**Pneumatic parallel gripper for machine-tending robots**

**Who needs it and why**
- A builder of robot cells that load castings and forgings into machine tools. It also services the cells for years.
- It wants one heavy gripper that fits its stock of adapter plates and fingers and can be overhauled in any workshop.
- 400 a year.

**What it must do**
- Two parallel jaws that centre the work, with 16 mm of stroke each.
- Grip from outside with 750 N at each jaw at 6.9 bar, 100 mm below the jaw's mid-height.
- Hold 6 kg by friction.
- Full stroke in 0.5 s, with opening and closing speeds set separately.
- Two inductive switches with 6.5 mm barrels, supplied by the user, that can be set to trip anywhere in the stroke.

**Duty and surroundings**
- 2.5 million cycles a year, with one overhaul a year.
- Greasing between overhauls without dismantling.
- Indoors, 5 to 60 °C, some dust and oil mist.

**What it must fit**
- Robot adapter: four 1/2-13 screws on 115 x 53 mm, and two 3/8 inch dowels 115 mm apart on the long centre line.
- Fingers, on each jaw: four M8 screws, 19 mm apart across and 18 mm in height, and two 6 mm dowels 18 mm apart on the upright centre line.
- Air: dry, 3 to 7 bar, from an outside valve through 1/4 inch tube. Ports 1/8 NPT.

**Limits**
- 220 mm long with the jaws open, 115 mm wide with air fittings, 100 mm high, all without fingers.
- 5 kg without fingers.

**Cost**
- At most USD 650 to make.
- At most USD 10,000 for tooling before the first delivery.

**Design reasoning**

**What the numbers ask for**

The grip governs. Two jaws at 750 N with a finger friction of 0.15 hold 2 x 0.15 x 750 = 225 N. The 6 kg work weighs 59 N, so 2.8 times its weight is left for robot acceleration. The finger also puts 750 N x 100 mm = 75 N m on each jaw, so guided length matters as much as piston force.

**1. One upright piston drives both jaws**

Two lying cylinders, one for each jaw, would need a bore of at least 37 mm each (750 N / 0.69 MPa = 1,087 mm²). They could fit, but they need two honed bores, two sets of seals and a rack and pinion to centre the jaws. The cost aim decides against them. One piston above the jaws moves a double wedge with two crossed ribs, and each rib drives one jaw. Both jaws follow one piece, so they centre the work without gears.

**2. Ramps at 42 degrees to the piston's axis**

The piston's 18 mm gives 18 x tan 42° = 16.2 mm at each jaw. I count on a greased friction of 0.11, which is an angle of 6.3°.
- The bore is 63.5 mm and the rod 15.94 mm. Closing force is 2,967 mm² x 0.69 MPa = 2,047 N, or 1,023 N for each rib.
- Each ramp gives 1,023 / tan 48.3° = 912 N. It also presses the jaw on the channel roof with 1,023 N, which costs 113 N. About 800 N is left before seal and side-wall drag.
- Ramps at 45° would leave 708 N, too little.
- Ramps at 30° would need 28 mm of piston stroke. Stroke counts twice in the height, once in the cylinder and once in the jaw channel, so the gripper would be 107 mm high.
- A 57 mm bore would leave about 630 N.

**3. Jaws that pass each other**

Jaws that end at the middle of the body would have only 60 mm in their guide when open. Instead, each has a full-width end block and a half-width arm that runs past the other's arm. That leaves 116 mm guided when open. With 0.06 mm of upright play, a finger shifts about 0.05 mm at 100 mm. Ball rails would run more easily, but dust and cost speak against them. The slides are plain, greased and ground.

Both jaws are the same piece, turned half round. They are O1 tool steel at 56 HRC. The wedge is O1 too, with its outside induction hardened to 58 HRC.

**4. A body that is also the cylinder**

A steel body would weigh about 4.4 kg (565 cm³) and use up nearly the whole mass limit. In 6061-T6 it is about 1.5 kg. The piston seal runs directly in the hard-anodised bore, which saves a liner.

The height adds up as follows: plate 6.35, jaw channel 35, floor 9.6, cylinder 26.9, cap rim 4.6, ring groove 2.2 and land 2.7, in all 87.35 mm. The wedge stops on plate and roof, so the 8 mm piston stays 0.4 mm off the floor and 0.5 mm off the cap.

The ports sit 30.5 mm left of centre. On the centre line the cylinder wall is only 6.35 mm, and a port is drilled 13.5 mm deep. Slanted 2.5 mm ducts lead to an undercut under the cap and to a well in the floor, clear of both seals.

**5. Guiding the rod under a one-sided load**

If one finger touches first, the wedge is pushed sideways. A bronze bush in the floor centres the rod. An 8 mm pin in the cover plate slides in the hollow rod with 0.1 mm of play and takes a share once the rod tilts in its bush. The pressure at the bush's edges is still to be tested.

The bush is at least 0.018 mm tight in the aluminium. At 60 °C it loses 24 x 5.6e-6 x 40 = 0.005 mm.

**6. Closing the cylinder without screws**

Air at 7 bar pushes the cap with 3,349 mm² x 0.7 MPa = 2,344 N. Screws would need a flange, and a round one has no room: at front and back only 5.45 mm of wall is left outside the cap's seat. A spiral ring in a 70.6 mm groove holds the cap. The 2.7 mm land above it sees a shear of 2,344 / (π x 70.6 x 2.7) = 3.9 MPa, and 6061-T6 yields in shear at about 160 MPa. The bore steps down by 30° cones, so each seal passes the ring groove without touching it.

**7. Signals and air lines**

A steel target on one jaw reaches through a low window in the front wall. Two brackets slide above it, and one screw both fixes each bracket and clamps its switch. Three threads behind each bracket, 4 mm apart, extend its range. The switch's barrel leaves the screw 8.9 - 4.75 = 4.15 mm of its slot, so the ranges overlap by 0.15 mm. A slot 0.5 mm shorter would leave two gaps of about 0.35 mm.

Two bought elbow flow controls throttle the exhaust, one for each direction. Their push-in fittings send both 1/4 inch tubes off along the front. The only cables are those of the user's switches.

**Making 400 a year**
- Body: milled from plate, honed, hard anodised, bore polished. A casting would need the same bore, channel and ports machined, and tools as well.
- Cover plate: 42CrMo4, milled, hardened and ground on both faces.
- Jaws and wedge: milled soft, hardened, ground. The jaws carry 0.3 mm of grinding stock and grooves for the wheel to run out.
- Rod: 42CrMo4, turned, hardened through, ground.
- Bush, piston and cap: turned from bar, with the fits of each cut in one chucking.
- Target and brackets: milled from bar.
- Bought: O-rings, dowels, guide pin, screws, spiral ring, grease plug, flow controls, fittings and labels.

**Assembly**
1. Put the greased rod seal into its gland from the channel and press the bush in behind it. Press in the plate dowels.
2. Screw the rod into the wedge with threadlocker. Fit the target to the left jaw.
3. Grease the slides, lay both jaws against the wedge and ease the set into the channel.
4. Press the guide pin into the plate, then fit the plate with six M6 screws. The dowels also let it go on turned half round, so check that the grease groove meets its drilling.
5. Fit piston, seals and M8 screw from above, then the cap and its ring.
6. Add brackets, flow controls with their fittings, grease plug and labels.
7. Cycle at 3 and 7 bar and check for leaks and binding.

**Service**

Grease goes in through a 1/4-28 port at the back, best with the jaws closed. The piston and cap seals come out from the top. The rod seal needs the jaws out and the bush drawn with a puller.

**Check against the brief**

The model doesn't yet have one change that is needed whatever the tests show: it lacks the check valve with its hand vent.
- Stroke 16 mm: met, 16.2 mm.
- Grip 750 N: to be tested. The sum gives about 800 N before seal and side-wall drag. With poor grease, at a friction of 0.17, it falls to about 640 N and misses. Even without that drag, 750 N needs a friction below 0.128. Before release, a grease and a greasing interval that keep it low enough must be found, or the bore must grow.
- Payload 6 kg: to be tested along with the grip.
- Stroke in 0.5 s: to be tested. The throttles are meant for 60 mm/s at the piston, which is 0.3 s. The two speeds are set separately.
- Switches anywhere in the stroke: met by sum. Each covers its own half of the stroke, and the ranges of its three screw positions overlap by 0.15 mm.
- 2.5 million cycles and yearly overhaul: to be tested.
- Greasing without dismantling: met for the wedge. How far the grease spreads to the channel roof and the left jaw is to be tested.
- 5 to 60 °C: the bush stays tight by sum. Seals are to be tested.
- Dust and oil mist: to be tested. The jaw exits have no wipers, which is the weak spot here. If grit reaches the slides, wipers must be added at the body's ends.
- Supply of 3 to 7 bar: running at 3 bar is to be tested.
- Size: met without the check valve, 195.4 x 103.4 x 87.4 mm against 220 x 115 x 100 mm.
- Mass 5 kg: met by estimate, about 4 kg.
- Adapter, finger and air connections: met. Adapter: 1/2-13 threads on 115 x 53 mm, 3/8 inch dowel holes 115 mm apart. Fingers: M8 threads on 19 x 18 mm, 6 mm dowel holes 18 mm apart. Air: 1/8 NPT ports, fittings for 1/4 inch tube.
- Cost and tooling: not costed. Both sums, against USD 650 and USD 10,000, are due before release. Bar stock without casting tools, one jaw design, a bore without a liner and a single cylinder serve them.
- Loss of air: missed. Nothing but air holds the grip. The cell's valve circuit has to guard against a dropped part, but it can't help when a tube bursts. Before release, a pilot-operated check valve with a hand vent for service must go between the closing port's flow control and its tube fitting, and be shown to hold a part; under the flow control it would have only 115 - 103.4 = 11.6 mm of width. Still to be worked out are the valve itself, with only 9.3 mm from the outlet's axis to the front wall, and its pilot line from the opening side. How long the seals then keep the grip, and whether the valve clears the front wall and the switches within the 115 mm of width, has to be tested.

design.py (build123d, millimetres) builds the pieces and their assembly, and ends with product, the parts list, where each made piece names the folder of its shop programs. Its other words: bodies: what moves as one, the first standing still; joins: how the copies of a body hold; joints: a tree, each at 0 in the pose drawn; after: joints that move first; holds_by: the pair that keeps a setting, or hand, or load; flexible: thin and springy; stops: copies that meet at the end of a range; couples: gears, screws, belts and cables; order: each copy with the way it comes from, and how far; show: about six seconds of the product at work; stands: false if it is held, hung or bolted down; mounted: what a wall, door or bench holds; carries: the load of its use; yearly: how many are made in a year; spec: the ratings, loads, sizes and flows of such a product; drives: what moves each axis; tools: tool points with their payload; tolerances: datums, sizes and fits that matter, by piece. Part 1 of 2:

FILE: design.py
"""Pneumatic parallel gripper with a double wedge drive: 63.5 mm bore, 16 mm of stroke at each jaw."""
from math import cos, pi, radians, sin, sqrt, tan

from build123d import *


# Stroke
STROKE = 18  # of the piston
TO_OPEN = 11.2
TO_CLOSE = STROKE - TO_OPEN
RAMP_ANGLE = 42  # from the piston's axis
RAMP_RUN = tan(radians(RAMP_ANGLE))  # jaw travel for each mm of the piston
AIR_BAR = 6.9

# Shop standards; the fits in body and cap leave room for a hard coat that grows 0.015 on each face
EDGE = 0.4  # edge break
LEAD_IN = 0.5
SEAL_LEAD_ANGLE = 30  # of the cones that squeeze an O-ring on its way in
SEAL_LEAD = tan(radians(SEAL_LEAD_ANGLE))
DRILL_POINT, JIG_POINT = 140, 118  # carbide drills, and the steel drills of the jig
PRESS = 0.02  # interference of the pressed pins
ROOT_R = 0.5  # inside corners of hardened pieces
# Threads: major diameter, pitch, tap drill
M3, M6, M8 = (3, 0.5, 2.5), (6, 1, 5), (8, 1.25, 6.8)
UNC_1_2 = (12.7, 25.4 / 13, 10.8)  # 1/2-13 UNC
UNEF_1_2 = (12.7, 25.4 / 28, 11.8)  # 1/2-28 UNEF
UNF_1_4 = (6.35, 25.4 / 28, 5.5)  # 1/4-28 UNF, the thread of a grease fitting
NPT_1_8 = (10.3, 25.4 / 27, 8.7)  # 1/8-27 NPT, drawn parallel

# Body: z = 0 is its underside
BODY_L, BODY_W, BODY_H, BODY_CORNER = 152.4, 76.2, 81, 6
CHANNEL_W, CHANNEL_H = 41.3, 35
BUSH_SEAT_D, BUSH_Z = 24, CHANNEL_H + 6.1  # the rod's bush is pressed in from the channel, up to this shoulder
ROD_GLAND_D, ROD_GLAND_W = 19.4, 2.5  # open toward the bush, which shuts the rod seal in
ROD_WAY_D, FLOOR_Z = 16.5, BUSH_Z + ROD_GLAND_W + 1  # the lip above the seal clears the rod; its top is the cylinder's floor
BORE_D = 63.5  # honed, and polished to Ra 0.4 after coating
BORE_MOUTH = 65.1  # the piston seal's lead-in
RECESS_D = 66.7  # both seals pass it and the ring groove without touching
RING_GROOVE_D, RING_GROOVE_W, RING_LAND = 70.6, 2.2, 2.7  # for a 2 5/8 inch internal spiral retaining ring
RING_GROOVE_Z = BODY_H - RING_LAND - RING_GROOVE_W
SEAT_D, SEAT_MOUTH = 65.3, 66.6  # the cap seal's bore; the cone above it leads the seal in and stops the cap
CONE_Z = RING_GROOVE_Z - (SEAT_MOUTH - SEAT_D) / 2 / SEAL_LEAD
GALLERY_D, GALLERY_Z = 70, BODY_H - 11.5  # an undercut as wide as the ring groove takes the upper duct, clear of both seals
WELL_D, WELL_DEPTH, WELL_AT = 16, 4.4, (-19.4, -12.7)  # a well in the floor takes the lower duct, under the bore's end
MOUNT_X, MOUNT_Y, MOUNT_SINK = 115, 53, 16.7
MOUNT_THREAD, MOUNT_DRILL = 22, 28
LOCATE_D, LOCATE_SINK = 9.56, 11.3  # slip fit for 3/8 inch dowels
LOCATE_DEPTH, LOCATE_CORE, LOCATE_DRILL = 13, 8.7, 15
MOUNT_AT = [(sx * MOUNT_X / 2, sy * MOUNT_Y / 2) for sx, sy in ((1, 1), (1, -1), (-1, -1), (-1, 1))]
LOCATE_AT = [(MOUNT_X / 2, 0), (-MOUNT_X / 2, 0)]
PORT_X, PORT_ZS = -30.5, (BODY_H - 8, BODY_H - 35)  # the upper port opens, the lower one closes
PORT_THREAD, PORT_DRILL, PORT_SINK = 12, 13.5, 11  # a standard 1/8-27 NPT tap reaches gauge size at this depth
DUCT_D, DUCT_START, DUCT_LS = 2.5, 6.5, (11.8, 17.5)  # slanted drillings from the ports to gallery and well
DUCT_SWING, DUCT_DIP = 17, 14
TRACK_X, TRACK_Z, TRACK_W, TRACK_DEPTH = 4, 8.4, 6.4, 0.6  # sensor bracket track, from the centre of its round end
SENSOR_MID = 40  # middle of the target's travel
BRACKET_SCREW_OUT = 20.2
BRACKET_SCREW_XS = (SENSOR_MID - BRACKET_SCREW_OUT, SENSOR_MID + BRACKET_SCREW_OUT)
# Each bracket has a row of tapped holes behind it: the outer one for the end of the stroke, the others for work that is gripped sooner
BRACKET_HOLES, BRACKET_HOLE_PITCH = 3, 4
BRACKET_HOLE_XS = sorted(SENSOR_MID + s * (BRACKET_SCREW_OUT - k * BRACKET_HOLE_PITCH) for s in (1, -1) for k in range(BRACKET_HOLES))
BRACKET_THREAD, BRACKET_DRILL = 9, 10.5  # from the front face
WINDOW_L, WINDOW_H = 28, 2.8  # the target's way through the front wall
GREASE_X, GREASE_Z, GREASE_SINK = -52, 6.6, 7.1
GREASE_THREAD, GREASE_DRILL, PLUG_SUNK = 11, 14, 3  # the grease port is tapped, and shut by a sunk plug
GREASE_WAY_D, GREASE_WAY_AT = 3, (GREASE_X, BODY_W / 2 - 12.5)  # from behind the plug down to the plate's groove
WALL_T = (BODY_W - CHANNEL_W) / 2
WALL_Y = (BODY_W - WALL_T) / 2
PLATE_SCREW_X, PLATE_DOWEL_X = 66.5, 33
PLATE_SCREW_AT = [(k * s * PLATE_SCREW_X, s * WALL_Y) for s in (1, -1) for k in (-1, 0, 1)]
PLATE_DOWEL_AT = [(s * PLATE_DOWEL_X, s * WALL_Y) for s in (1, -1)]
PLATE_THREAD, PLATE_DRILL = 16, 19
DOWEL_D, DOWEL_L, DOWEL_DEPTH, DOWEL_DRILL = 5, 16, 10.5, 12
DOWEL_SEAT_D = DOWEL_D - PRESS

# Cover plate
PLATE_T, PLATE_CORNER = 6.35, 5.3
PLATE_HOLE_D, PLATE_SINK, PLATE_DOWEL_D = 6.6, 13.8, 5.04
PIN_D, PIN_L, PIN_VENT = 8, 35, 0.2  # guide pin; its flat vents the blind bore in the rod
PIN_SEAT_D = PIN_D - PRESS
GROOVE_W, GROOVE_DEPTH, GROOVE_END = 4, 1, (-10, 0)  # leads the grease under the jaw's arm to the wedge

# Rod bush: z = 0 is its end toward the wedge
BUSH_BORE, BUSH_D, BUSH_L, BUSH_EDGE = 16, BUSH_SEAT_D + 0.05, 6, 0.3  # pressing it in closes the bore by 0.01 to 0.03

# Wedge: z = 0 is its underside
SLOT_DEPTH, SIDE_PLAY = 11, 0.08  # the floors of the jaws' slots keep the wedge from turning
WEDGE_H, WEDGE_W = CHANNEL_H - STROKE, 2 * (SLOT_DEPTH - SIDE_PLAY)
RIB_L, RIB_CROSS, RIB_LAND = 64, 11, 1.5  # length along x, height at which the ribs cross, trimmed tips
RIB_RELIEF = 1  # each rib is cut free this far past the middle
RIB_EDGE = 0.6  # clears the ledges in the slot's corners
WEDGE_TIP = RIB_L / 2 + (RIB_CROSS - RIB_LAND) * RAMP_RUN
RIB_TIP = RIB_L / 2 + (WEDGE_H - RIB_CROSS - RIB_LAND) * RAMP_RUN
PILOT_D, PILOT_DEPTH = 13, 6

# Jaw: x = 0 is the finger face, z = 0 its underside
JAW_REACH = 87.6
JAW_PLAY_Y, JAW_PLAY_Z, RAMP_PLAY = 0.08, 0.06, 0.06
JAW_W, JAW_H = CHANNEL_W - JAW_PLAY_Y, CHANNEL_H - JAW_PLAY_Z
JAW_L, BLOCK_L, SLOT_LAND = 138, 22.5, 1  # the lands blunt the thin ends of the ramps
TAIL_VENT = 3  # under the arm's end; the room behind it breathes through the slot
JAW_CORNER, JAW_BEVEL = 0.5, 1
JAW_STOCK = 0.3  # ground off each face after the quench; under the ramps it stays as a ledge
RUN_OUT_DEPTH, SLOT_RUN_OUT, ARM_RUN_OUT = 0.6, 8, 12  # grooves for the grinding wheel, beside the ramps and the end block
ARM_Y = JAW_PLAY_Y / 4
SLOT_L = RIB_L + RAMP_PLAY
SLOT_X = -JAW_REACH - (TO_OPEN + RIB_CROSS - JAW_PLAY_Z / 2) * RAMP_RUN  # middle of the slot at the underside
FINGER_Y, FINGER_Z = 19, 18  # pitches of the finger threads
FINGER_THREAD, FINGER_DRILL = 14, 18
FINGER_PIN_D, FINGER_PIN_DEPTH, FINGER_PIN_DRILL = 6, 10, 12
FINGER_AT = [(sy * FINGER_Y / 2, JAW_H / 2 + sz * FINGER_Z / 2) for sy, sz in ((1, 1), (1, -1), (-1, -1), (-1, 1))]
FINGER_PIN_AT = [(0, JAW_H / 2 + s * FINGER_Z / 2) for s in (1, -1)]
SIDE_HOLE_D, SIDE_HOLE_X, SIDE_HOLE_ZS = 5, -8, (5, 24)
SIDE_HOLE_DEPTH = 4.5

# Sensor target: the origin lies under its screw
TARGET_W, TARGET_T, TARGET_OUT, TARGET_LIFT = 9.5, 2.2, 6.2, 0.2
TARGET_ROOT_L, TARGET_ROOT_T = 9, 4.5
TARGET_HOLE_D, TARGET_SINK, TARGET_THREAD, TARGET_DRILL = 3.4, 7, 7, 9
TARGET_AT = SENSOR_MID + (TO_OPEN - STROKE / 2) * RAMP_RUN
TARGET_X, TARGET_Y = -JAW_REACH - TARGET_AT, (SLOT_DEPTH + JAW_W / 2) / 2  # on the jaw
TARGET_L = BODY_W / 2 + TARGET_OUT - TARGET_Y
TARGET_SEAT_W, TARGET_SEAT_H = TARGET_W + 0.1, TARGET_ROOT_T + TARGET_LIFT

# Piston: z = 0 is its rod side
PISTON_D, PISTON_T, PISTON_EDGE, PISTON_GAP = 63.25, 8, 0.5, 0.4
PISTON_GLAND_D, PISTON_GLAND_W, PISTON_LAND = 58.9, 3.3, 1.7
PISTON_HOLE_D, SOCKET_D, SOCKET_DEPTH = 8.2, 14.5, 2.5
SCREW_GLAND_D, SCREW_GLAND_H = 11.7, 1.2

# Rod: z = 0 is its shoulder on the wedge
ROD_D, ROD_FOOT, ROD_PILOT_L = BUSH_BORE - 0.06, WEDGE_H - 0.5, 3.5
ROD_TOP = FLOOR_Z + PISTON_GAP + SOCKET_DEPTH - WEDGE_H
ROD_PILOT_D, SPIGOT_D, SPIGOT_L = PILOT_D - 0.03, SOCKET_D - 0.03, SOCKET_DEPTH
ROD_LEAD = (ROD_D - SPIGOT_D) / 2 / SEAL_LEAD
RELIEF_D, RELIEF_W, THREAD_LEAD = 11.4, 3, 0.7
ROD_FLATS = 12  # on the spigot only, so that the seal meets no edge
GUIDE_D, GUIDE_DEPTH, GUIDE_DRILL, GUIDE_CORE = PIN_D + 0.1, 28.7, 29.5, 7.8  # the bush centres the rod; the pin bears only under a side load
ROD_THREAD, ROD_DRILL = 11, 13

# Cap: z = 0 is its inner face
CAP_T, BOSS_D, BOSS_H, BOSS_ROOT_R = 4.6, 47.6, 3.4, 0.8
CAP_D, CAP_RIM_D = SEAT_D - 0.15, SEAT_MOUTH - 0.4  # the cone between them lies on the body's cone
CAP_GLAND_D, CAP_GLAND_W, CAP_LIP, CAP_EDGE = 63, 2, 1, 0.3
CAP_RECESS_D, CAP_RECESS_DEPTH = 20, 4.5  # room for the piston screw's head

# Retaining ring: two turns of flat wire
RING_T, RING_WALL, RING_GAP, RING_END_ANGLE = 2, 4.7, 16, 63

# Sensor bracket: the origin is where the sensor's axis faces the wall, at mid height
BRACKET_L, BRACKET_W, BRACKET_H, BRACKET_NOSE = 15.5, 8.6, 7.5, 4.2
TONGUE_W, TONGUE_H = TRACK_W - 0.1, TRACK_DEPTH - 0.1
SENSOR_D, SENSOR_PITCH, SLIT_W = 6.5, 24.6, 0.5  # clamps a 6.5 mm barrel proximity switch
ADJUST_W, ADJUST_FROM, ADJUST_TO = 3.2, 3.5, 8.9  # screw slot, between the centres of its ends
ADJUST_AT = BRACKET_SCREW_OUT - SENSOR_PITCH / 2  # where the screw stands in it

# Flow control: z = 0 is the port face, the outlet points along +x
BARREL_D, BARREL_FROM, BARREL_TO = 14, 2.5, 15
OUTLET_Z, OUTLET_D, OUTLET_FROM, OUTLET_TO, NECK_D = 9.3, 12.6, 9.5, 19.6, 9
WEB_T, WEB_W, WEB_TO = 5.6, 13.8, 18.6
SWIVELS = (0, 4)  # each elbow swivels on its stem; the outlets stand so many degrees above level
PIPE_IN, OUTLET_THREAD, PASSAGE_D, STEM_D = 6.5, 8, 4, 9
MARK_D, MARK_Z, MARK_DEPTH = 4, 8.5, 0.3  # ejector mark on either side of the barrel
HEAD_D, HEAD_FLATS, HEAD_TO = 12.8, 12, 17
LOCKNUT_FLATS, LOCKNUT_T, LOCKNUT_ANGLES = 8.5, 2.2, (-12, 30)
NEEDLE_D, KNOB_D, KNOB_FROM, KNOB_TO, KNURL_TEETH, KNURL_DEPTH = 4.5, 7.6, 22.4, 27, 24, 0.3
NEEDLE_THREAD, NEEDLE_TIP_D, NEEDLE_CONE, NEEDLE_SEAT_Z, NEEDLE_SEAT_D = (NEEDLE_D, 0.5), 2, 3, 6, 3
NEEDLE_TURNS = 6
NEEDLE_TIP = NEEDLE_SEAT_Z + NEEDLE_TURNS * NEEDLE_THREAD[1] - NEEDLE_CONE * (NEEDLE_SEAT_D - NEEDLE_TIP_D) / (NEEDLE_D - NEEDLE_TIP_D)

# Push-in fitting for 1/4 inch tube: z = 0 is the elbow's outlet face
TUBE_D, FITTING_FLATS, FITTING_HEX_FROM, FITTING_HEX_TO, FITTING_TO = 6.35, 11.1, 4, 9.2, 9.9
COLLAR_D, COLLAR_TO, SLEEVE_D, BUTTON_FROM, BUTTON_TO = 10.2, 11.4, 7.8, 12.7, 13.9
BARB_D, BARB_L = 8.6, 1.5  # keeps the release ring in the body

# Standard parts
# O-rings of internally lubricated nitrile: bore, cord; the two that slide are squeezed 12 to 14 %
ROD_SEAL, PISTON_SEAL, SCREW_SEAL, CAP_SEAL = (16, 2), (58.42, 2.62), (8, 1.5), (62, 1.5)
PLATE_SCREW, TARGET_SCREW = (6, 20, 4), (3, 10, 2)  # ISO 10642: thread, length, key
PISTON_SCREW = (8, 14, 14, 5)  # ISO 7380: thread, length, head, key
BRACKET_SCREW = (3, 16, 5.7, 2)
PLUG_L, PLUG_KEY = 6.35, 3.18  # socket set screw
SUNK_HEAD = 2.24  # head of an ISO 10642 screw, in thread diameters

# Labels: width, height, centre above the body's underside; they are blank
TYPE_LABEL, BRAND_LABEL, LABEL_T, LABEL_R = (38, 20, 67.5), (38, 29, 38), 0.15, 2

ON_BASE = (Align.CENTER, Align.CENTER, Align.MIN)
HANGING = (Align.CENTER, Align.CENTER, Align.MAX)
UNDERSIDE = Plane(origin=(0, 0, 0), x_dir=(1, 0, 0), z_dir=(0, 0, -1))


def point_length(d, point=DRILL_POINT):
    """Length of a drill's point."""
    return d / 2 / tan(radians(point / 2))


def turned(outline):
    """A solid of revolution about Z from (radius, z) corners."""
    with BuildPart(mode=Mode.PRIVATE) as solid:
        with BuildSketch(Plane.XZ):
            Polygon(*outline, align=None)
        revolve(axis=Axis.Z)
    return solid.part


def drilled_hole(d, depth, point=DRILL_POINT):
    """A plain hole with its drilled end, from z = 0 downward."""
    return turned([(0, 0), (d / 2, 0), (d / 2, -depth), (0, -depth - point_length(d, point))])


def blind_hole(d, depth, core_d, core_depth, sink_d, point=DRILL_POINT):
    """A countersunk, tapped or reamed hole with its drilled end, from z = 0 downward."""
    return turned([(0, 0), (sink_d / 2, 0), (d / 2, (d - sink_d) / 2), (d / 2, -depth), (core_d / 2, -depth),
                   (core_d / 2, -core_depth), (0, -core_depth - point_length(core_d, point))])


def tapped_hole(thread, depth, core_depth, sink_d=None, point=DRILL_POINT):
    return blind_hole(thread[0], depth, thread[2], core_depth, sink_d or thread[0] + LEAD_IN, point)


def reamed_hole(d, depth, core_depth):
    return blind_hole(d, depth, pilot_drill(d), core_depth, d + 2 * LEAD_IN)


def pilot_drill(d):
    """The drill that goes before a reamer."""
    return round(d - 0.2, 1)


def bevelled_outline(corner):
    """The outline of body and plate, clockwise."""
    x, y = BODY_L / 2, BODY_W / 2
    half = [(-x + corner, y), (x - corner, y), (x, y - corner), (x, -y + corner)]
    return half + [(-a, -b) for a, b in half]


def ducts():
    """Start, direction and length of the drilling from each port to its end of the cylinder."""
    swing, dip = radians(DUCT_SWING), radians(DUCT_DIP)
    way = Vector(sin(swing) * cos(dip), cos(swing) * cos(dip), -sin(dip))
    return [(Vector(PORT_X, -BODY_W / 2 + DUCT_START, z), way, length) for z, length in zip(PORT_ZS, DUCT_LS)]


def rib_outline(lean):
    """One rib of the wedge as (x, z) corners; lean is 1 for the right jaw's rib and -1 for the left one's."""
    corners = [(-WEDGE_TIP, 0), (RIB_L / 2 - RIB_CROSS * RAMP_RUN, 0), (RIB_TIP, WEDGE_H - RIB_LAND), (RIB_TIP, WEDGE_H),
               ((WEDGE_H - RIB_CROSS) * RAMP_RUN - RIB_L / 2, WEDGE_H), (-WEDGE_TIP, RIB_LAND)]
    return [(lean * x, z) for x, z in corners][::lean]


def slot_ramps(stock=0):
    """The closing and the opening ramp of a jaw's slot with their lands, as (x, z) corners that run anticlockwise round the slot; stock lies on the ramps only."""
    closing, opening, out = SLOT_X - SLOT_L / 2, SLOT_X + SLOT_L / 2, 2
    high, shift = JAW_H - SLOT_LAND, stock / cos(radians(RAMP_ANGLE))
    return ([(closing + high * RAMP_RUN, JAW_H + out), (closing + high * RAMP_RUN, high - shift / RAMP_RUN),
             (closing + TAIL_VENT * RAMP_RUN + shift, TAIL_VENT), (-JAW_L - out, TAIL_VENT)],
            [(opening + SLOT_LAND * RAMP_RUN, -out), (opening + SLOT_LAND * RAMP_RUN, SLOT_LAND + shift / RAMP_RUN),
             (opening + (JAW_H + out) * RAMP_RUN - shift, JAW_H + out)])


def slot_outline(stock=0):
    closing, opening = slot_ramps(stock)
    return [*closing, (closing[-1][0], opening[0][1]), *opening]


def cap_rim_outline():
    """From the cap's inner face over its cone to its shoulder, as (radius, z)."""
    on_cone = lambda d: (d / 2, CAP_T + (d - SEAT_MOUTH) / 2 / SEAL_LEAD)
    return [(CAP_D / 2 - CAP_EDGE, 0), (CAP_D / 2, CAP_EDGE), on_cone(CAP_D), on_cone(CAP_RIM_D), (CAP_RIM_D / 2, CAP_T)]


def make_body():
    top = Plane.XY.offset(BODY_H)
    front = Plane.XZ.offset(BODY_W / 2)
    back = Plane(origin=(GREASE_X, BODY_W / 2, GREASE_Z), z_dir=(0, 1, 0))
    gland_top, gallery_top, ring_top = BUSH_Z + ROD_GLAND_W, GALLERY_Z + RING_GROOVE_W, BODY_H - RING_LAND
    cylinder = turned([
        (0, CHANNEL_H), (BUSH_SEAT_D / 2 + LEAD_IN, CHANNEL_H), (BUSH_SEAT_D / 2, CHANNEL_H + LEAD_IN), (BUSH_SEAT_D / 2, BUSH_Z),
        (ROD_GLAND_D / 2 + EDGE, BUSH_Z), (ROD_GLAND_D / 2, BUSH_Z + EDGE), (ROD_GLAND_D / 2, gland_top), (ROD_WAY_D / 2, gland_top),
        (ROD_WAY_D / 2, FLOOR_Z), (BORE_D / 2, FLOOR_Z), (BORE_D / 2, GALLERY_Z - (BORE_MOUTH - BORE_D) / 2 / SEAL_LEAD), (BORE_MOUTH / 2, GALLERY_Z),
        (GALLERY_D / 2, GALLERY_Z), (GALLERY_D / 2, gallery_top), (SEAT_D / 2, gallery_top), (SEAT_D / 2, CONE_Z), (SEAT_MOUTH / 2, RING_GROOVE_Z),
        (RING_GROOVE_D / 2, RING_GROOVE_Z), (RING_GROOVE_D / 2, ring_top), (RECESS_D / 2, ring_top),
        (RECESS_D / 2, BODY_H - LEAD_IN), (RECESS_D / 2 + LEAD_IN, BODY_H), (0, BODY_H)])
    mount = tapped_hole(UNC_1_2, MOUNT_THREAD, MOUNT_DRILL, MOUNT_SINK)
    locate = blind_hole(LOCATE_D, LOCATE_DEPTH, LOCATE_CORE, LOCATE_DRILL, LOCATE_SINK)
    plate_screw = tapped_hole(M6, PLATE_THREAD, PLATE_DRILL)
    plate_dowel = reamed_hole(DOWEL_SEAT_D, DOWEL_DEPTH, DOWEL_DRILL)
    port = tapped_hole(NPT_1_8, PORT_THREAD, PORT_DRILL, PORT_SINK)
    bracket_screw = tapped_hole(M3, BRACKET_THREAD - TRACK_DEPTH, BRACKET_DRILL - TRACK_DEPTH)
    air_ducts = [(Plane(origin=start, z_dir=-way), drilled_hole(DUCT_D, length, JIG_POINT)) for start, way, length in ducts()]
    grease_port = tapped_hole(UNF_1_4, GREASE_THREAD, GREASE_DRILL, GREASE_SINK, JIG_POINT)
    grease_way = drilled_hole(GREASE_WAY_D, GREASE_Z)
    with BuildPart() as body:
        with BuildSketch():
            Polygon(*bevelled_outline(BODY_CORNER)[::-1], align=None)
        extrude(amount=BODY_H)
        chamfer(body.edges().group_by(Axis.Z)[-1], EDGE)
        # Jaw channel, with a lead-in along its mouth, and the target's window
        with BuildSketch(Plane.YZ):
            w = CHANNEL_W / 2
            Polygon((-w - LEAD_IN, 0), (w + LEAD_IN, 0), (w, LEAD_IN), (w, CHANNEL_H), (-w, CHANNEL_H), (-w, LEAD_IN), align=None)
        extrude(amount=BODY_L / 2, both=True, mode=Mode.SUBTRACT)
        with Locations((SENSOR_MID, -WALL_Y, 0)):
            Box(WINDOW_L, WALL_T + 2, WINDOW_H, align=ON_BASE, mode=Mode.SUBTRACT)
        # Bush seat, rod gland, cylinder, air gallery, cap seat and ring groove
        add(cylinder, mode=Mode.SUBTRACT)
        with Locations((*WELL_AT, FLOOR_Z)):
            Cylinder(WELL_D / 2, WELL_DEPTH, align=HANGING, mode=Mode.SUBTRACT)
        # Robot side
        with Locations(top):
            with Locations(*MOUNT_AT):
                add(mount, mode=Mode.SUBTRACT)
            with Locations(*LOCATE_AT):
                add(locate, mode=Mode.SUBTRACT)
        # Plate side
        with Locations(UNDERSIDE):
            with Locations(*[(x, -y) for x, y in PLATE_SCREW_AT]):
                add(plate_screw, mode=Mode.SUBTRACT)
            with Locations(*[(x, -y) for x, y in PLATE_DOWEL_AT]):
                add(plate_dowel, mode=Mode.SUBTRACT)
        # Ports and their ducts
        with Locations(front):
            with Locations(*[(PORT_X, z) for z in PORT_ZS]):
                add(port, mode=Mode.SUBTRACT)
        for place, duct in air_ducts:
            with Locations(place):
                add(duct, mode=Mode.SUBTRACT)
        # Bracket track, which runs out at the right end
        with BuildSketch(front):
            with Locations(((TRACK_X + BODY_L / 2) / 2, TRACK_Z)):
                SlotCenterToCenter(BODY_L / 2 - TRACK_X, TRACK_W)
        extrude(amount=-TRACK_DEPTH, mode=Mode.SUBTRACT)
        with Locations(front.offset(-TRACK_DEPTH)):
            with Locations(*[(x, TRACK_Z) for x in BRACKET_HOLE_XS]):
                add(bracket_screw, mode=Mode.SUBTRACT)
        # Grease port, blind, and its way down to the plate
        with Locations(back):
            add(grease_port, mode=Mode.SUBTRACT)
        with Locations(Plane(origin=GREASE_WAY_AT, z_dir=(0, 0, -1))):
            add(grease_way, mode=Mode.SUBTRACT)
    return body.part


def make_cover_plate():
    with BuildPart() as plate:
        with BuildSketch():
            Polygon(*bevelled_outline(PLATE_CORNER)[::-1], align=None)
        extrude(amount=PLATE_T)
        chamfer(plate.edges().filter_by(Plane.XY), EDGE)
        with Locations(UNDERSIDE):
            with Locations(*[(x, -y) for x, y in PLATE_SCREW_AT]):
                CounterSinkHole(PLATE_HOLE_D / 2, PLATE_SINK / 2, PLATE_T, 90)
        with Locations(Plane.XY.offset(PLATE_T)):
            CounterSinkHole(PIN_SEAT_D / 2, PIN_SEAT_D / 2 + EDGE, PLATE_T, 90)
            with Locations(*PLATE_DOWEL_AT):
                CounterSinkHole(PLATE_DOWEL_D / 2, PLATE_DOWEL_D / 2 + EDGE, PLATE_T, 90)
        # Grease groove
        with BuildSketch(Plane.XY.offset(PLATE_T)):
            SlotCenterPoint((Vector(GREASE_WAY_AT) + GROOVE_END) / 2, GROOVE_END, GROOVE_W)
        extrude(amount=-GROOVE_DEPTH, mode=Mode.SUBTRACT)
        fillet(plate.edges(Select.LAST).group_by(Axis.Z)[0], ROOT_R)
    return plate.part


def make_jaw():
    finger_screw = tapped_hole(M8, FINGER_THREAD, FINGER_DRILL)
    finger_pin = reamed_hole(FINGER_PIN_D, FINGER_PIN_DEPTH, FINGER_PIN_DRILL)
    target_screw = tapped_hole(M3, TARGET_THREAD, TARGET_DRILL)
    side_hole = turned([(0, 0), (SIDE_HOLE_D / 2 + EDGE, 0), (SIDE_HOLE_D / 2, -EDGE), (SIDE_HOLE_D / 2, -SIDE_HOLE_DEPTH),
                        (0, -SIDE_HOLE_DEPTH - point_length(SIDE_HOLE_D))])
    pad_w = SLOT_L * cos(radians(RAMP_ANGLE)) - 2 * (JAW_STOCK + SLOT_RUN_OUT)
    with BuildPart(mode=Mode.PRIVATE) as run_outs:
        with BuildSketch(Plane.XZ):
            Polygon(*slot_outline(JAW_STOCK), align=None)
            with Locations((SLOT_X, 0)):
                Rectangle(pad_w, JAW_L, rotation=-RAMP_ANGLE, mode=Mode.SUBTRACT)
        extrude(amount=-SLOT_DEPTH - RUN_OUT_DEPTH)
        fillet(run_outs.edges().group_by(Axis.Y)[-1], ROOT_R)
    with BuildPart() as jaw:
        # End block and arm
        with BuildSketch():
            Polygon((0, -JAW_W / 2), (0, JAW_W / 2), (-JAW_L, JAW_W / 2), (-JAW_L, ARM_Y), (-BLOCK_L, ARM_Y), (-BLOCK_L, -JAW_W / 2), align=None)
            with Locations((-BLOCK_L - ARM_RUN_OUT / 2, ARM_Y)):
                RectangleRounded(ARM_RUN_OUT, 2 * RUN_OUT_DEPTH, ROOT_R, mode=Mode.SUBTRACT)
        extrude(amount=JAW_H)
        ends = jaw.edges().filter_by(Axis.Y).group_by(Axis.X)
        chamfer(ends[0] + ends[-1], JAW_CORNER)
        sides = jaw.faces().filter_by(Axis.Y).sort_by(Axis.Y)
        chamfer(sides[0].edges() + sides[-1].edges(), EDGE)
        # The two upper long edges are bevelled
        with BuildSketch(Plane.YZ):
            with Locations(*[(s * JAW_W / 2, JAW_H) for s in (1, -1)]):
                RegularPolygon(JAW_BEVEL, 4)
        extrude(amount=-JAW_L, mode=Mode.SUBTRACT)
        # Slanted slot for one rib of the wedge; its floor is a pad between two run-outs
        with BuildSketch(Plane.XZ):
            Polygon(*slot_outline(), align=None)
        extrude(amount=-SLOT_DEPTH, mode=Mode.SUBTRACT)
        add(run_outs.part, mode=Mode.SUBTRACT)
        # Finger face
        with Locations(Plane.YZ):
            with Locations(*FINGER_AT):
                add(finger_screw, mode=Mode.SUBTRACT)
            with Locations(*FINGER_PIN_AT):
                add(finger_pin, mode=Mode.SUBTRACT)
        # Two holes in each side
        with Locations(*[Plane(origin=(SIDE_HOLE_X, s * JAW_W / 2, z), z_dir=(0, s, 0)) for s in (1, -1) for z in SIDE_HOLE_ZS]):
            add(side_hole, mode=Mode.SUBTRACT)
        # Cross slot for the target, in both jaws so that they are one piece
        with BuildSketch(Plane.XZ):
            with Locations((TARGET_X, 0)):
                RectangleRounded(TARGET_SEAT_W, 2 * TARGET_SEAT_H, ROOT_R)
        extrude(amount=-JAW_W, mode=Mode.SUBTRACT)
        with Locations(Plane(origin=(TARGET_X, TARGET_Y, TARGET_SEAT_H), z_dir=(0, 0, -1))):
            add(target_screw, mode=Mode.SUBTRACT)
    return jaw.part


def make_wedge():
    slope = radians(RAMP_ANGLE)
    with BuildPart() as wedge:
        Box(2 * WEDGE_TIP, WEDGE_W, WEDGE_H, align=ON_BASE)
        # Each rib is left between two slanted cuts with rounded roots, and its upper tip is trimmed
        for lean in (1, -1):
            across_rib = Plane(origin=(0, -lean * RIB_RELIEF, RIB_CROSS), x_dir=(-lean * cos(slope), 0, sin(slope)), z_dir=(-lean * sin(slope), 0, -cos(slope)))
            with BuildSketch(across_rib):
                with GridLocations(RIB_L * cos(slope) + RIB_L, 0, 2, 1):
                    with Locations((0, WEDGE_W / 2)):
                        RectangleRounded(RIB_L, WEDGE_W, ROOT_R)
            extrude(amount=RIB_L, both=True, mode=Mode.SUBTRACT)
        with Locations(*[(lean * (RIB_TIP + RIB_LAND), 0, WEDGE_H) for lean in (1, -1)]):
            Box(2 * RIB_LAND, WEDGE_W, 4 * RIB_LAND, mode=Mode.SUBTRACT)
        sides = wedge.faces().filter_by(Axis.Y).sort_by(Axis.Y)
        chamfer(sides[0].edges() + sides[-1].edges(), RIB_EDGE)
        # Pilot bore and thread for the rod
        with Locations((0, 0, WEDGE_H)):
            Hole(UNEF_1_2[0] / 2, WEDGE_H)
            CounterSinkHole(PILOT_D / 2, PILOT_D / 2 + LEAD_IN, PILOT_DEPTH, 90)
    return wedge.part


def rod_foot_outline():
    """From the rod's lower end to its shoulder, as (radius, z)."""
    r, relief = UNEF_1_2[0] / 2, -ROD_PILOT_L - RELIEF_W
    return [(r - THREAD_LEAD, -ROD_FOOT), (r, -ROD_FOOT + THREAD_LEAD), (r, relief), (RELIEF_D / 2, relief), (RELIEF_D / 2, -ROD_PILOT_L),
            (ROD_PILOT_D / 2 - EDGE, -ROD_PILOT_L), (ROD_PILOT_D / 2, -ROD_PILOT_L + EDGE), (ROD_PILOT_D / 2, 0), (ROD_D / 2, 0)]


def rod_head_outline():
    """From the seal's lead-in to the rod's upper end, as (radius, z)."""
    return [(ROD_D / 2, ROD_TOP - SPIGOT_L - ROD_LEAD), (SPIGOT_D / 2, ROD_TOP - SPIGOT_L), (SPIGOT_D / 2, ROD_TOP - EDGE), (SPIGOT_D / 2 - EDGE, ROD_TOP)]


def make_rod():
    screw = tapped_hole(M8, ROD_THREAD, ROD_DRILL)
    guide = blind_hole(GUIDE_D, GUIDE_DEPTH, GUIDE_CORE, GUIDE_DRILL, GUIDE_D + 2 * LEAD_IN)
    with BuildPart() as rod:
        with BuildSketch(Plane.XZ) as section:
            Polygon((0, -ROD_FOOT), *rod_foot_outline(), *rod_head_outline(), (0, ROD_TOP), align=None)
            fillet(section.vertices().sort_by_distance((ROD_PILOT_D / 2, 0, 0))[0], ROOT_R)
        revolve(axis=Axis.Z)
        with Locations((0, 0, ROD_TOP)):
            add(screw, mode=Mode.SUBTRACT)
        with Locations(Plane(origin=(0, 0, -ROD_FOOT), z_dir=(0, 0, -1))):
            add(guide, mode=Mode.SUBTRACT)
        # Spanner flats, to tighten the rod in the wedge
        with Locations(*[(0, s * (ROD_FLATS + ROD_D) / 2, ROD_TOP) for s in (1, -1)]):
            Box(ROD_D, ROD_D, SPIGOT_L, align=HANGING, mode=Mode.SUBTRACT)
    return rod.part


def make_rod_bush():
    with BuildPart() as bush:
        Cylinder(BUSH_D / 2, BUSH_L, align=ON_BASE)
        Hole(BUSH_BORE / 2)
        chamfer(bush.edges().filter_by(GeomType.CIRCLE), BUSH_EDGE)
    return bush.part


def make_piston():
    with BuildPart() as piston:
        Cylinder(PISTON_D / 2, PISTON_T, align=ON_BASE)
        chamfer(piston.edges().filter_by(GeomType.CIRCLE), PISTON_EDGE)
        with BuildSketch(Plane.XY.offset(PISTON_LAND)):
            Circle(PISTON_D / 2)
            Circle(PISTON_GLAND_D / 2, mode=Mode.SUBTRACT)
        extrude(amount=PISTON_GLAND_W, mode=Mode.SUBTRACT)
        with Locations((0, 0, PISTON_T)):
            CounterBoreHole(PISTON_HOLE_D / 2, SCREW_GLAND_D / 2, SCREW_GLAND_H, PISTON_T)
        Cylinder(SOCKET_D / 2, SOCKET_DEPTH, align=ON_BASE, mode=Mode.SUBTRACT)
        chamfer(piston.edges().group_by(Axis.Z)[0].sort_by(SortBy.RADIUS)[0], EDGE)
    return piston.part


def make_cap():
    high = CAP_T + BOSS_H
    with BuildPart() as cap:
        with BuildSketch(Plane.XZ) as section:
            Polygon((0, 0), *cap_rim_outline(), (BOSS_D / 2, CAP_T), (BOSS_D / 2, high - EDGE), (BOSS_D / 2 - EDGE, high), (0, high), align=None)
            fillet(section.vertices().sort_by_distance((BOSS_D / 2, CAP_T, 0))[0], BOSS_ROOT_R)
        revolve(axis=Axis.Z)
        with BuildSketch(Plane.XY.offset(CAP_LIP)):
            Circle(CAP_RIM_D / 2)
            Circle(CAP_GLAND_D / 2, mode=Mode.SUBTRACT)
        extrude(amount=CAP_GLAND_W, mode=Mode.SUBTRACT)
        Cylinder(CAP_RECESS_D / 2, CAP_RECESS_DEPTH, align=ON_BASE, mode=Mode.SUBTRACT)
    return cap.part


def make_target():
    with BuildPart() as target:
        with BuildSketch(Plane.YZ):
            root = TARGET_ROOT_L / 2
            Polygon((-root, 0), (TARGET_L, 0), (TARGET_L, TARGET_T), (root, TARGET_T), (root, TARGET_ROOT_T), (-root, TARGET_ROOT_T), align=None)
        extrude(amount=TARGET_W / 2, both=True)
        chamfer(target.edges().group_by(Axis.Z)[-1].filter_by(Axis.Y), LEAD_IN)
        with Locations(UNDERSIDE):
            CounterSinkHole(TARGET_HOLE_D / 2, TARGET_SINK / 2, TARGET_ROOT_T, 90)
    return target.part


def make_sensor_bracket():
    with BuildPart() as bracket:
        with BuildSketch(Plane.YZ.offset(-BRACKET_NOSE)):
            Rectangle(BRACKET_W, BRACKET_H, align=(Align.MAX, Align.CENTER))
            Rectangle(TONGUE_H, TONGUE_W, align=(Align.MIN, Align.CENTER))
        extrude(amount=BRACKET_L)
        # Clamp bore and its slit
        with BuildSketch():
            with Locations((0, -BRACKET_W / 2)):
                Circle(SENSOR_D / 2)
                Rectangle(BRACKET_L, SLIT_W, align=(Align.MIN, Align.CENTER))
        extrude(amount=BRACKET_H / 2, both=True, mode=Mode.SUBTRACT)
        # Screw slot
        with BuildSketch(Plane.XZ):
            with Locations(((ADJUST_FROM + ADJUST_TO) / 2, 0)):
                SlotCenterToCenter(ADJUST_TO - ADJUST_FROM, ADJUST_W)
        extrude(amount=BRACKET_W, both=True, mode=Mode.SUBTRACT)
    return bracket.part


# Bought pieces
def make_retaining_ring():
    """Two turns of flat wire; the ends of the upper and the lower turn leave a gap each."""
    r = RING_GROOVE_D / 2
    with BuildPart() as ring:
        Cylinder(r, RING_T, align=ON_BASE)
        Hole(r - RING_WALL)
        for z, start in ((RING_T / 2, RING_END_ANGLE), (0, RING_END_ANGLE + 2 * RING_GAP)):
            with BuildSketch(Plane.XY.offset(z)):
                Polygon((0, 0), *[(2 * r * cos(radians(a)), 2 * r * sin(radians(a))) for a in (start, start + RING_GAP)], align=None)
            extrude(amount=RING_T / 2, mode=Mode.SUBTRACT)
        # Removal notch
        with PolarLocations(r - RING_WALL, 1, RING_END_ANGLE - 5):
            with Locations((0, 0, RING_T / 2)):
                Cylinder(RING_WALL / 4, RING_T / 2, align=ON_BASE, mode=Mode.SUBTRACT)
    return ring.part


def make_o_ring(bore, cord):
    with BuildPart() as ring:
        Torus((bore + cord) / 2, cord / 2)
    return ring.part


def make_dowel(d, length):
    with BuildPart() as dowel:
        Cylinder(d / 2, length, align=ON_BASE)
        chamfer(dowel.edges().filter_by(GeomType.CIRCLE), d / 10)
    return dowel.part


def make_guide_pin():
    blank = make_dowel(PIN_D, PIN_L)
    with BuildPart() as pin:
        add(blank)
        with Locations((0, PIN_D - PIN_VENT, 0)):
            Box(PIN_D, PIN_D, PIN_L, align=ON_BASE, mode=Mode.SUBTRACT)
    return pin.part


def make_countersunk_screw(d, length, key):
    """ISO 10642."""
    head_r, tip = SUNK_HEAD * d / 2, d / 10
    with BuildPart() as screw:
        with BuildSketch(Plane.XZ):
            Polygon((0, -length), (d / 2 - tip, -length), (d / 2, tip - length), (d / 2, d / 2 - head_r), (head_r, 0), (0, 0), align=None)
        revolve(axis=Axis.Z)
        with BuildSketch():
            RegularPolygon(key / 2, 6, major_radius=False)
        extrude(amount=-0.44 * d, mode=Mode.SUBTRACT)
    return screw.part


def make_button_screw(d, length, head_d, key):
    """ISO 7380."""
    high, tip = 0.55 * d, d / 10
    with BuildPart() as screw:
        with BuildSketch(Plane.XZ):
            with BuildLine():
                Polyline((0.7 * key, high), (0, high), (0, -length), (d / 2 - tip, -length), (d / 2, tip - length), (d / 2, 0), (head_d / 2, 0), (head_d / 2, 0.15 * high))
                RadiusArc((head_d / 2, 0.15 * high), (0.7 * key, high), -0.6 * head_d)
            make_face()
        revolve(axis=Axis.Z)
        with BuildSketch(Plane.XY.offset(high)):
            RegularPolygon(key / 2, 6, major_radius=False)
        extrude(amount=-0.6 * high, mode=Mode.SUBTRACT)
    return screw.part


def make_grease_plug():
    """A socket set screw with a flat point."""
    with BuildPart() as plug:
        Cylinder(UNF_1_4[0] / 2, PLUG_L, align=HANGING)
        chamfer(plug.edges().filter_by(GeomType.CIRCLE), LEAD_IN)
        with BuildSketch():
            RegularPolygon(PLUG_KEY / 2, 6, major_radius=False)
        extrude(amount=-PLUG_L / 2, mode=Mode.SUBTRACT)
    return plug.part


def hexagon(flats, low, high):
    """A hexagon about Z with its corners turned off at 30 degrees."""
    r, drop = flats / sqrt(3), (flats / sqrt(3) - 0.48 * flats) * tan(radians(30))
    blank = turned([(0, low), (0.48 * flats, low), (r, low + drop), (r, high - drop), (0.48 * flats, high), (0, high)])
    with BuildPart(mode=Mode.PRIVATE) as solid:
        with BuildSketch(Plane.XY.offset(low)):
            RegularPolygon(flats / 2, 6, major_radius=False)
        extrude(amount=high - low)
        add(blank, mode=Mode.INTERSECT)
    return solid.part


def make_flow_control_elbow():
    outlet = Plane(origin=(0, 0, OUTLET_Z), x_dir=(0, 1, 0), z_dir=(1, 0, 0))
    with BuildPart() as elbow:
        with Locations((0, 0, BARREL_FROM)):
            Cylinder(BARREL_D / 2, BARREL_TO - BARREL_FROM, align=ON_BASE)
        with Locations(outlet.offset(OUTLET_FROM)):
            Cylinder(OUTLET_D / 2, OUTLET_TO - OUTLET_FROM, align=ON_BASE)
        fillet(elbow.edges().filter_by(GeomType.CIRCLE), LEAD_IN)
        with Locations(outlet):
            Cylinder(NECK_D / 2, OUTLET_TO, align=ON_BASE)
        # Spanner web, with a sunk panel in each edge
        with BuildSketch(outlet):
            RectangleRounded(WEB_W, WEB_T, EDGE)
        extrude(amount=WEB_TO)
        with Locations(*[(OUTLET_FROM, s * WEB_W / 2, OUTLET_Z) for s in (1, -1)]):
            Box(NECK_D, EDGE, WEB_T - 2, mode=Mode.SUBTRACT)
        with Locations(*[Plane(origin=(0, s * (BARREL_D / 2 - MARK_DEPTH), MARK_Z), z_dir=(0, s, 0)) for s in (1, -1)]):
            Cylinder(MARK_D / 2, 2 * MARK_DEPTH, align=ON_BASE, mode=Mode.SUBTRACT)
        Cylinder(STEM_D / 2, BARREL_TO, align=ON_BASE, mode=Mode.SUBTRACT)
        with Locations(outlet.offset(OUTLET_TO)):
            CounterBoreHole(PASSAGE_D / 2, NPT_1_8[0] / 2, OUTLET_THREAD, OUTLET_TO)
    return elbow.part


def make_flow_control_stem():
    r = NPT_1_8[0] / 2
    with BuildPart() as stem:
        with BuildSketch(Plane.XZ):
            Polygon((PASSAGE_D / 2, -PIPE_IN), (r - LEAD_IN, -PIPE_IN), (r, LEAD_IN - PIPE_IN), (r, BARREL_FROM), (STEM_D / 2, BARREL_FROM),
                    (STEM_D / 2, BARREL_TO), (HEAD_D / 2, BARREL_TO), (HEAD_D / 2, HEAD_TO - EDGE), (HEAD_D / 2 - EDGE, HEAD_TO),
                    (NEEDLE_D / 2, HEAD_TO), (NEEDLE_D / 2, NEEDLE_SEAT_Z), (NEEDLE_SEAT_D / 2, NEEDLE_SEAT_Z),
                    (NEEDLE_SEAT_D / 2, BARREL_FROM), (PASSAGE_D / 2, BARREL_FROM), align=None)
        revolve(axis=Axis.Z)
        with BuildSketch(Plane.XY.offset(BARREL_TO)):
            Circle(BARREL_D / 2)
            RegularPolygon(HEAD_FLATS / 2, 6, major_radius=False, mode=Mode.SUBTRACT)
        extrude(amount=HEAD_TO - BARREL_TO, mode=Mode.SUBTRACT)
        with Locations(Plane(origin=(0, 0, OUTLET_Z - 1), z_dir=(1, 0, 0))):
            Cylinder(PASSAGE_D / 2, STEM_D, align=ON_BASE, mode=Mode.SUBTRACT)
    return stem.part


def make_flow_control_locknut():
    blank = hexagon(LOCKNUT_FLATS, 0, LOCKNUT_T)
    with BuildPart() as nut:
        add(blank)
        Hole(NEEDLE_D / 2)
    return nut.part


def make_flow_control_needle():
    r = KNOB_D / 2
    with BuildPart() as needle:
        with BuildSketch(Plane.XZ):
            Polygon((0, NEEDLE_TIP), (NEEDLE_TIP_D / 2, NEEDLE_TIP), (NEEDLE_D / 2, NEEDLE_TIP + NEEDLE_CONE), (NEEDLE_D / 2, KNOB_FROM),
                    (r - EDGE, KNOB_FROM), (r, KNOB_FROM + EDGE), (r, KNOB_TO - LEAD_IN), (r - LEAD_IN, KNOB_TO), (0, KNOB_TO), align=None)
        revolve(axis=Axis.Z)
        # Straight knurl
        with BuildSketch(Plane.XY.offset(KNOB_FROM)):
            with PolarLocations(r, KNURL_TEETH):
                RegularPolygon(KNURL_DEPTH, 4)
        extrude(amount=KNOB_TO - KNOB_FROM, mode=Mode.SUBTRACT)
    return needle.part


def make_fitting_body():
    r, pitch = NPT_1_8[0] / 2, NPT_1_8[1]
    crests = [(r - depth, (k + part) * pitch) for k in range(3) for depth, part in ((0, 0.2), (0.55, 0.65), (0, 1.1))]
    nut = hexagon(FITTING_FLATS, FITTING_HEX_FROM, FITTING_HEX_TO)
    with BuildPart() as fitting:
        with BuildSketch(Plane.XZ):
            Polygon((0, -PIPE_IN), (r - LEAD_IN, -PIPE_IN), (r, LEAD_IN - PIPE_IN), *crests, (r, FITTING_TO), (0, FITTING_TO), align=None)
        revolve(axis=Axis.Z)
        add(nut)
        with Locations((0, 0, FITTING_TO)):
            CounterBoreHole(PASSAGE_D / 2, TUBE_D / 2, FITTING_TO + 2, FITTING_TO + PIPE_IN)
            Hole(SLEEVE_D / 2, FITTING_TO - FITTING_HEX_FROM)
        with Locations((0, 0, FITTING_HEX_FROM)):
            Cylinder(BARB_D / 2, BARB_L, align=ON_BASE, mode=Mode.SUBTRACT)
    return fitting.part


def make_fitting_release_ring():
    r, neck = COLLAR_D / 2, SLEEVE_D / 2
    with BuildPart() as ring:
        with BuildSketch(Plane.XZ) as section:
            Polygon((TUBE_D / 2, FITTING_HEX_FROM), (neck, FITTING_HEX_FROM), (BARB_D / 2, FITTING_HEX_FROM + BARB_L), (neck, FITTING_HEX_FROM + BARB_L),
                    (neck, FITTING_TO), (r, FITTING_TO), (r, COLLAR_TO), (neck, COLLAR_TO),
                    (neck, BUTTON_FROM), (r, BUTTON_FROM), (r, BUTTON_TO), (TUBE_D / 2, BUTTON_TO), align=None)
            fillet(section.vertices().group_by(Axis.X)[-1], EDGE)
        revolve(axis=Axis.Z)
    return ring.part


def make_label(width, height):
    with BuildPart() as label:
        with BuildSketch():
            RectangleRounded(width, height, LABEL_R)
        extrude(amount=LABEL_T)
    return label.part

# Places in the product
WEDGE_Z = PLATE_T + TO_OPEN
ROD_Z = WEDGE_Z + WEDGE_H
PISTON_Z = ROD_Z + ROD_TOP - SOCKET_DEPTH
JAW_Z = PLATE_T + JAW_PLAY_Z / 2
JAW_MID = PLATE_T + CHANNEL_H / 2
CAP_Z = PLATE_T + RING_GROOVE_Z - CAP_T
FRONT = -BODY_W / 2
OUTLET_Y = FRONT - OUTLET_Z

if __name__ == "__main__":
    jaw, bracket = make_jaw(), make_sensor_bracket()
    plate_dowel = make_dowel(DOWEL_D, DOWEL_L)
    plate_screw, target_screw = make_countersunk_screw(*PLATE_SCREW), make_countersunk_screw(*TARGET_SCREW)
    piston_screw, bracket_screw = make_button_screw(*PISTON_SCREW), make_button_screw(*BRACKET_SCREW)
    elbow, stem, locknut, needle = make_flow_control_elbow(), make_flow_control_stem(), make_flow_control_locknut(), make_flow_control_needle()
    fitting, release_ring = make_fitting_body(), make_fitting_release_ring()
    left_jaw = Location((-JAW_REACH, 0, JAW_Z), (0, 0, 180))
    target_place = left_jaw * Location((TARGET_X, TARGET_Y, TARGET_LIFT))
    ports = [Location((PORT_X, FRONT, PLATE_T + z), (90, 0, swivel)) for z, swivel in zip(PORT_ZS, SWIVELS)]
    outlets = [port * Location((OUTLET_TO, 0, OUTLET_Z), (0, 90, 30)) for port in ports]
    assembly = Compound(children=[
        Location((0, 0, PLATE_T)) * make_body(),  # Body-1
        Location((0, 0, 0)) * make_cover_plate(),  # Cover plate-1
        *[Location((x, y, (PLATE_SINK - SUNK_HEAD * M6[0]) / 2), (180, 0, 0)) * plate_screw for x, y in PLATE_SCREW_AT],  # Plate screw
        *[Location((x, y, PLATE_T + DOWEL_DEPTH - DOWEL_L)) * plate_dowel for x, y in PLATE_DOWEL_AT],  # Plate dowel
        Location((0, 0, 0)) * make_guide_pin(),  # Guide pin-1
        Location((JAW_REACH, 0, JAW_Z)) * jaw,  # Jaw-1
        left_jaw * jaw,  # Jaw-2
        target_place * make_target(),  # Target-1
        target_place * Location((0, 0, (TARGET_SINK - SUNK_HEAD * M3[0]) / 2), (180, 0, 0)) * target_screw,  # Target screw-1
        Location((0, 0, WEDGE_Z)) * make_wedge(),  # Wedge-1
        Location((0, 0, ROD_Z)) * make_rod(),  # Rod-1
        Location((0, 0, PLATE_T + BUSH_Z - BUSH_L)) * make_rod_bush(),  # Rod bush-1
        Location((0, 0, PLATE_T + BUSH_Z + ROD_GLAND_W / 2)) * make_o_ring(*ROD_SEAL),  # Rod seal-1
        Location((0, 0, PISTON_Z)) * make_piston(),  # Piston-1
        Location((0, 0, PISTON_Z + PISTON_LAND + PISTON_GLAND_W / 2)) * make_o_ring(*PISTON_SEAL),  # Piston seal-1
        Location((0, 0, PISTON_Z + PISTON_T - SCREW_GLAND_H / 2)) * make_o_ring(*SCREW_SEAL),  # Screw seal-1
        Location((0, 0, PISTON_Z + PISTON_T)) * piston_screw,  # Piston screw-1
        Location((0, 0, CAP_Z)) * make_cap(),  # Cap-1
        Location((0, 0, CAP_Z + CAP_LIP + CAP_GLAND_W / 2)) * make_o_ring(*CAP_SEAL),  # Cap seal-1
        Location((0, 0, CAP_Z + CAP_T)) * make_retaining_ring(),  # Retaining ring-1
        Location((SENSOR_MID - SENSOR_PITCH / 2, FRONT, PLATE_T + TRACK_Z), (0, 180, 0)) * bracket,  # Sensor bracket-1
        Location((SENSOR_MID + SENSOR_PITCH / 2, FRONT, PLATE_T + TRACK_Z)) * bracket,  # Sensor bracket-2
        *[Location((x, FRONT - BRACKET_W, PLATE_T + TRACK_Z), (90, 0, 0)) * bracket_screw for x in BRACKET_SCREW_XS],  # Bracket screw
        Location((GREASE_X, -FRONT - PLUG_SUNK, PLATE_T + GREASE_Z), (-90, 0, 0)) * make_grease_plug(),  # Grease plug-1
        *[port * elbow for port in ports],  # Flow control elbow
        *[port * stem for port in ports],  # Flow control stem
        *[port * Location((0, 0, HEAD_TO), (0, 0, turn)) * locknut for port, turn in zip(ports, LOCKNUT_ANGLES)],  # Flow control locknut
        *[port * needle for port in ports],  # Flow control needle
        *[outlet * fitting for outlet in outlets],  # Fitting body
        *[outlet * release_ring for outlet in outlets],  # Fitting release ring
        Location((0, -FRONT, PLATE_T + TYPE_LABEL[2]), (-90, 0, 0)) * make_label(*TYPE_LABEL[:2]),  # Type label-1
        Location((0, -FRONT, PLATE_T + BRAND_LABEL[2]), (-90, 0, 0)) * make_label(*BRAND_LABEL[:2]),  # Brand label-1
    ])


def thread(male, size, start, end):
    return {"male": male, "d": size[0], "pitch": round(size[1], 3), "from": start, "to": end}


OPENING_N = round(AIR_BAR / 10 * pi / 4 * BORE_D ** 2)
CLOSING_N = round(AIR_BAR / 10 * pi / 4 * (BORE_D ** 2 - ROD_D ** 2))
GRIP_N, FINGER_L = 750, 100  # at each jaw with a friction of 0.11 on ramps and guides, and how far under the jaw's middle the user's finger grips
JAW_RANGE = [-TO_CLOSE * RAMP_RUN, TO_OPEN * RAMP_RUN]
FLOW_CONTROL = "elbow flow control valve, meter-out, metal body, 1/8 NPT, 10 bar"
FITTING = "push-in fitting, straight, 1/8 NPT to 1/4 inch tube, 10 bar"
HARD_COAT = "#6e6247 anodised aluminium"
UP, DOWN, AHEAD, BEHIND = [0, 0, 1], [0, 0, -1], [0, -1, 0], [0, 1, 0]
THROTTLES = [(1, "upper", PLATE_T + PORT_ZS[0]), (2, "lower", PLATE_T + PORT_ZS[1])]
OUTLET_WAYS = [Vector(1, 0, 0).rotate(Axis.Y, -swivel) for swivel in SWIVELS]
BRACKETS = [(1, "open sensor bracket", -1), (2, "closed sensor bracket", 1)]

# Supply: dry air at 3 to 7 bar from an outside four-way valve, through 1/4 inch tube to each fitting.
# Bore, seals, bush, pin, ramps and guides get PTFE grease at assembly; the wedge gets more through the grease port, with the jaws closed.
# The gripper has no electric parts; the user's two proximity switches go into the brackets.
product = {
    "name": "Pneumatic parallel gripper, double wedge, 63.5 mm bore",
    "yearly": 400,
    "pieces": {
        "Body": {"folder": "body", "material": "aluminium 6061-T6", "finish": HARD_COAT},
        "Cover plate": {"folder": "cover_plate", "material": "alloy steel 42CrMo4", "finish": "steel"},
        "Jaw": {"folder": "jaw", "material": "tool steel O1", "finish": "steel"},
        "Wedge": {"folder": "wedge", "material": "tool steel O1", "finish": "steel",
                  "threads": [thread(False, UNEF_1_2, [0, 0, WEDGE_H - PILOT_DEPTH], [0, 0, 0])]},
        "Rod": {"folder": "rod", "material": "alloy steel 42CrMo4", "finish": "steel",
                "threads": [thread(True, UNEF_1_2, [0, 0, -ROD_PILOT_L - RELIEF_W], [0, 0, -ROD_FOOT])]},
        "Rod bush": {"folder": "rod_bush", "material": "phosphor bronze", "finish": "bronze"},
        "Piston": {"folder": "piston", "material": "aluminium 7075-T6", "finish": "aluminium"},
        "Cap": {"folder": "cap", "material": "aluminium 6061-T6", "finish": HARD_COAT},
        "Target": {"folder": "target", "material": "alloy steel 42CrMo4", "finish": "zinc steel"},
        "Sensor bracket": {"folder": "sensor_bracket", "material": "aluminium 7075-T6", "finish": "#1a1a21 anodised aluminium"},
        "Plate screw": {"bought": "ISO10642 M%dx%d" % PLATE_SCREW[:2], "finish": "blackened steel"},
        "Plate dowel": {"bought": f"hardened dowel pin {DOWEL_D} m6 x {DOWEL_L}, ISO 8734", "material": "bearing steel 100Cr6", "finish": "steel", "grams": 2.4},
        "Guide pin": {"bought": f"hardened dowel pin {PIN_D} m6 x {PIN_L} with air vent flat", "material": "bearing steel 100Cr6", "finish": "steel", "grams": 13.7},
        "Target screw": {"bought": "ISO10642 M%dx%d" % TARGET_SCREW[:2], "finish": "blackened steel"},
        "Piston screw": {"bought": "ISO7380 M%dx%d" % PISTON_SCREW[:2], "finish": "blackened steel"},
        "Bracket screw": {"bought": "ISO7380 M%dx%d" % BRACKET_SCREW[:2], "finish": "steel"},
        "Grease plug": {"bought": "socket set screw 1/4-28 x 1/4 inch, flat point, with locking patch", "material": "alloy steel 42CrMo4",
                        "finish": "blackened steel", "grams": 1.3, "threads": [thread(True, UNF_1_4, [0, 0, 0], [0, 0, -PLUG_L])]},
        "Rod seal": {"bought": "ORING %gx%g" % ROD_SEAL, "material": "rubber NBR"},
        "Piston seal": {"bought": "ORING %gx%g" % PISTON_SEAL, "material": "rubber NBR"},
        "Screw seal": {"bought": "ORING %gx%g" % SCREW_SEAL, "material": "rubber NBR"},
        "Cap seal": {"bought": "ORING %gx%g" % CAP_SEAL, "material": "rubber NBR"},
        "Retaining ring": {"bought": "internal spiral retaining ring (circlip) for a 2 5/8 inch bore", "material": "spring steel",
                           "finish": "blackened steel", "grams": 15, "flexible": True},
        "Flow control elbow": {"bought": FLOW_CONTROL, "material": "zinc", "finish": "zinc", "grams": 13,
                               "threads": [thread(False, NPT_1_8, [OUTLET_TO, 0, OUTLET_Z], [OUTLET_TO - OUTLET_THREAD, 0, OUTLET_Z])]},
        "Flow control stem": {"bought": FLOW_CONTROL, "material": "brass", "finish": "nickel", "grams": 12,
                              "threads": [thread(True, NPT_1_8, [0, 0, BARREL_FROM], [0, 0, -PIPE_IN]),
                                          thread(False, NEEDLE_THREAD, [0, 0, HEAD_TO], [0, 0, NEEDLE_TIP + NEEDLE_CONE])]},
        "Flow control locknut": {"bought": FLOW_CONTROL, "material": "steel", "finish": "zinc steel", "grams": 1,
                                 "threads": [thread(False, NEEDLE_THREAD, [0, 0, LOCKNUT_T], [0, 0, 0])]},
        "Flow control needle": {"bought": FLOW_CONTROL, "material": "brass", "finish": "nickel", "grams": 3,
                                "threads": [thread(True, NEEDLE_THREAD, [0, 0, KNOB_FROM], [0, 0, NEEDLE_TIP + NEEDLE_CONE])]},
        "Fitting body": {"bought": FITTING, "material": "brass", "finish": "brass", "grams": 8,
                         "threads": [thread(True, NPT_1_8, [0, 0, 0], [0, 0, -PIPE_IN])]},
        "Fitting release ring": {"bought": FITTING, "material": "acetal (POM)", "finish": "#0f9148 plastic", "grams": 0.4},
        "Type label": {"bought": "self-adhesive polyester label 38 x 20", "material": "PET", "finish": "white plastic", "grams": 0.15},
        "Brand label": {"bought": "self-adhesive polyester label 38 x 29", "material": "PET", "finish": "#c42f38 plastic", "grams": 0.2},
    },
    "bodies": {
        "frame": ["Body-1"],
        "piston": ["Piston-1", "Piston seal-1", "Screw seal-1", "Piston screw-1", "Rod-1", "Wedge-1"],
        "right jaw": ["Jaw-1"],
        "left jaw": ["Jaw-2", "Target-1", "Target screw-1"],
        **{f"{name} needle": [f"Flow control needle-{k}"] for k, name, z in THROTTLES},
        **{f"{name} locknut": [f"Flow control locknut-{k}"] for k, name, z in THROTTLES},
        **{name: [f"Sensor bracket-{k}"] for k, name, way in BRACKETS},
    },
    # The rod's thread and the piston, plate and target screws go in with threadlocker, the pipe threads with sealant; neither is listed
    "joins": [
        ["Guide pin-1", "Cover plate-1", "press"], ["Plate dowel-1", "Body-1", "press"], ["Plate dowel-2", "Body-1", "press"],
        ["Rod bush-1", "Body-1", "press"],
        ["Retaining ring-1", "Body-1", "snap"], ["Type label-1", "Body-1", "glue"], ["Brand label-1", "Body-1", "glue"],
    ],
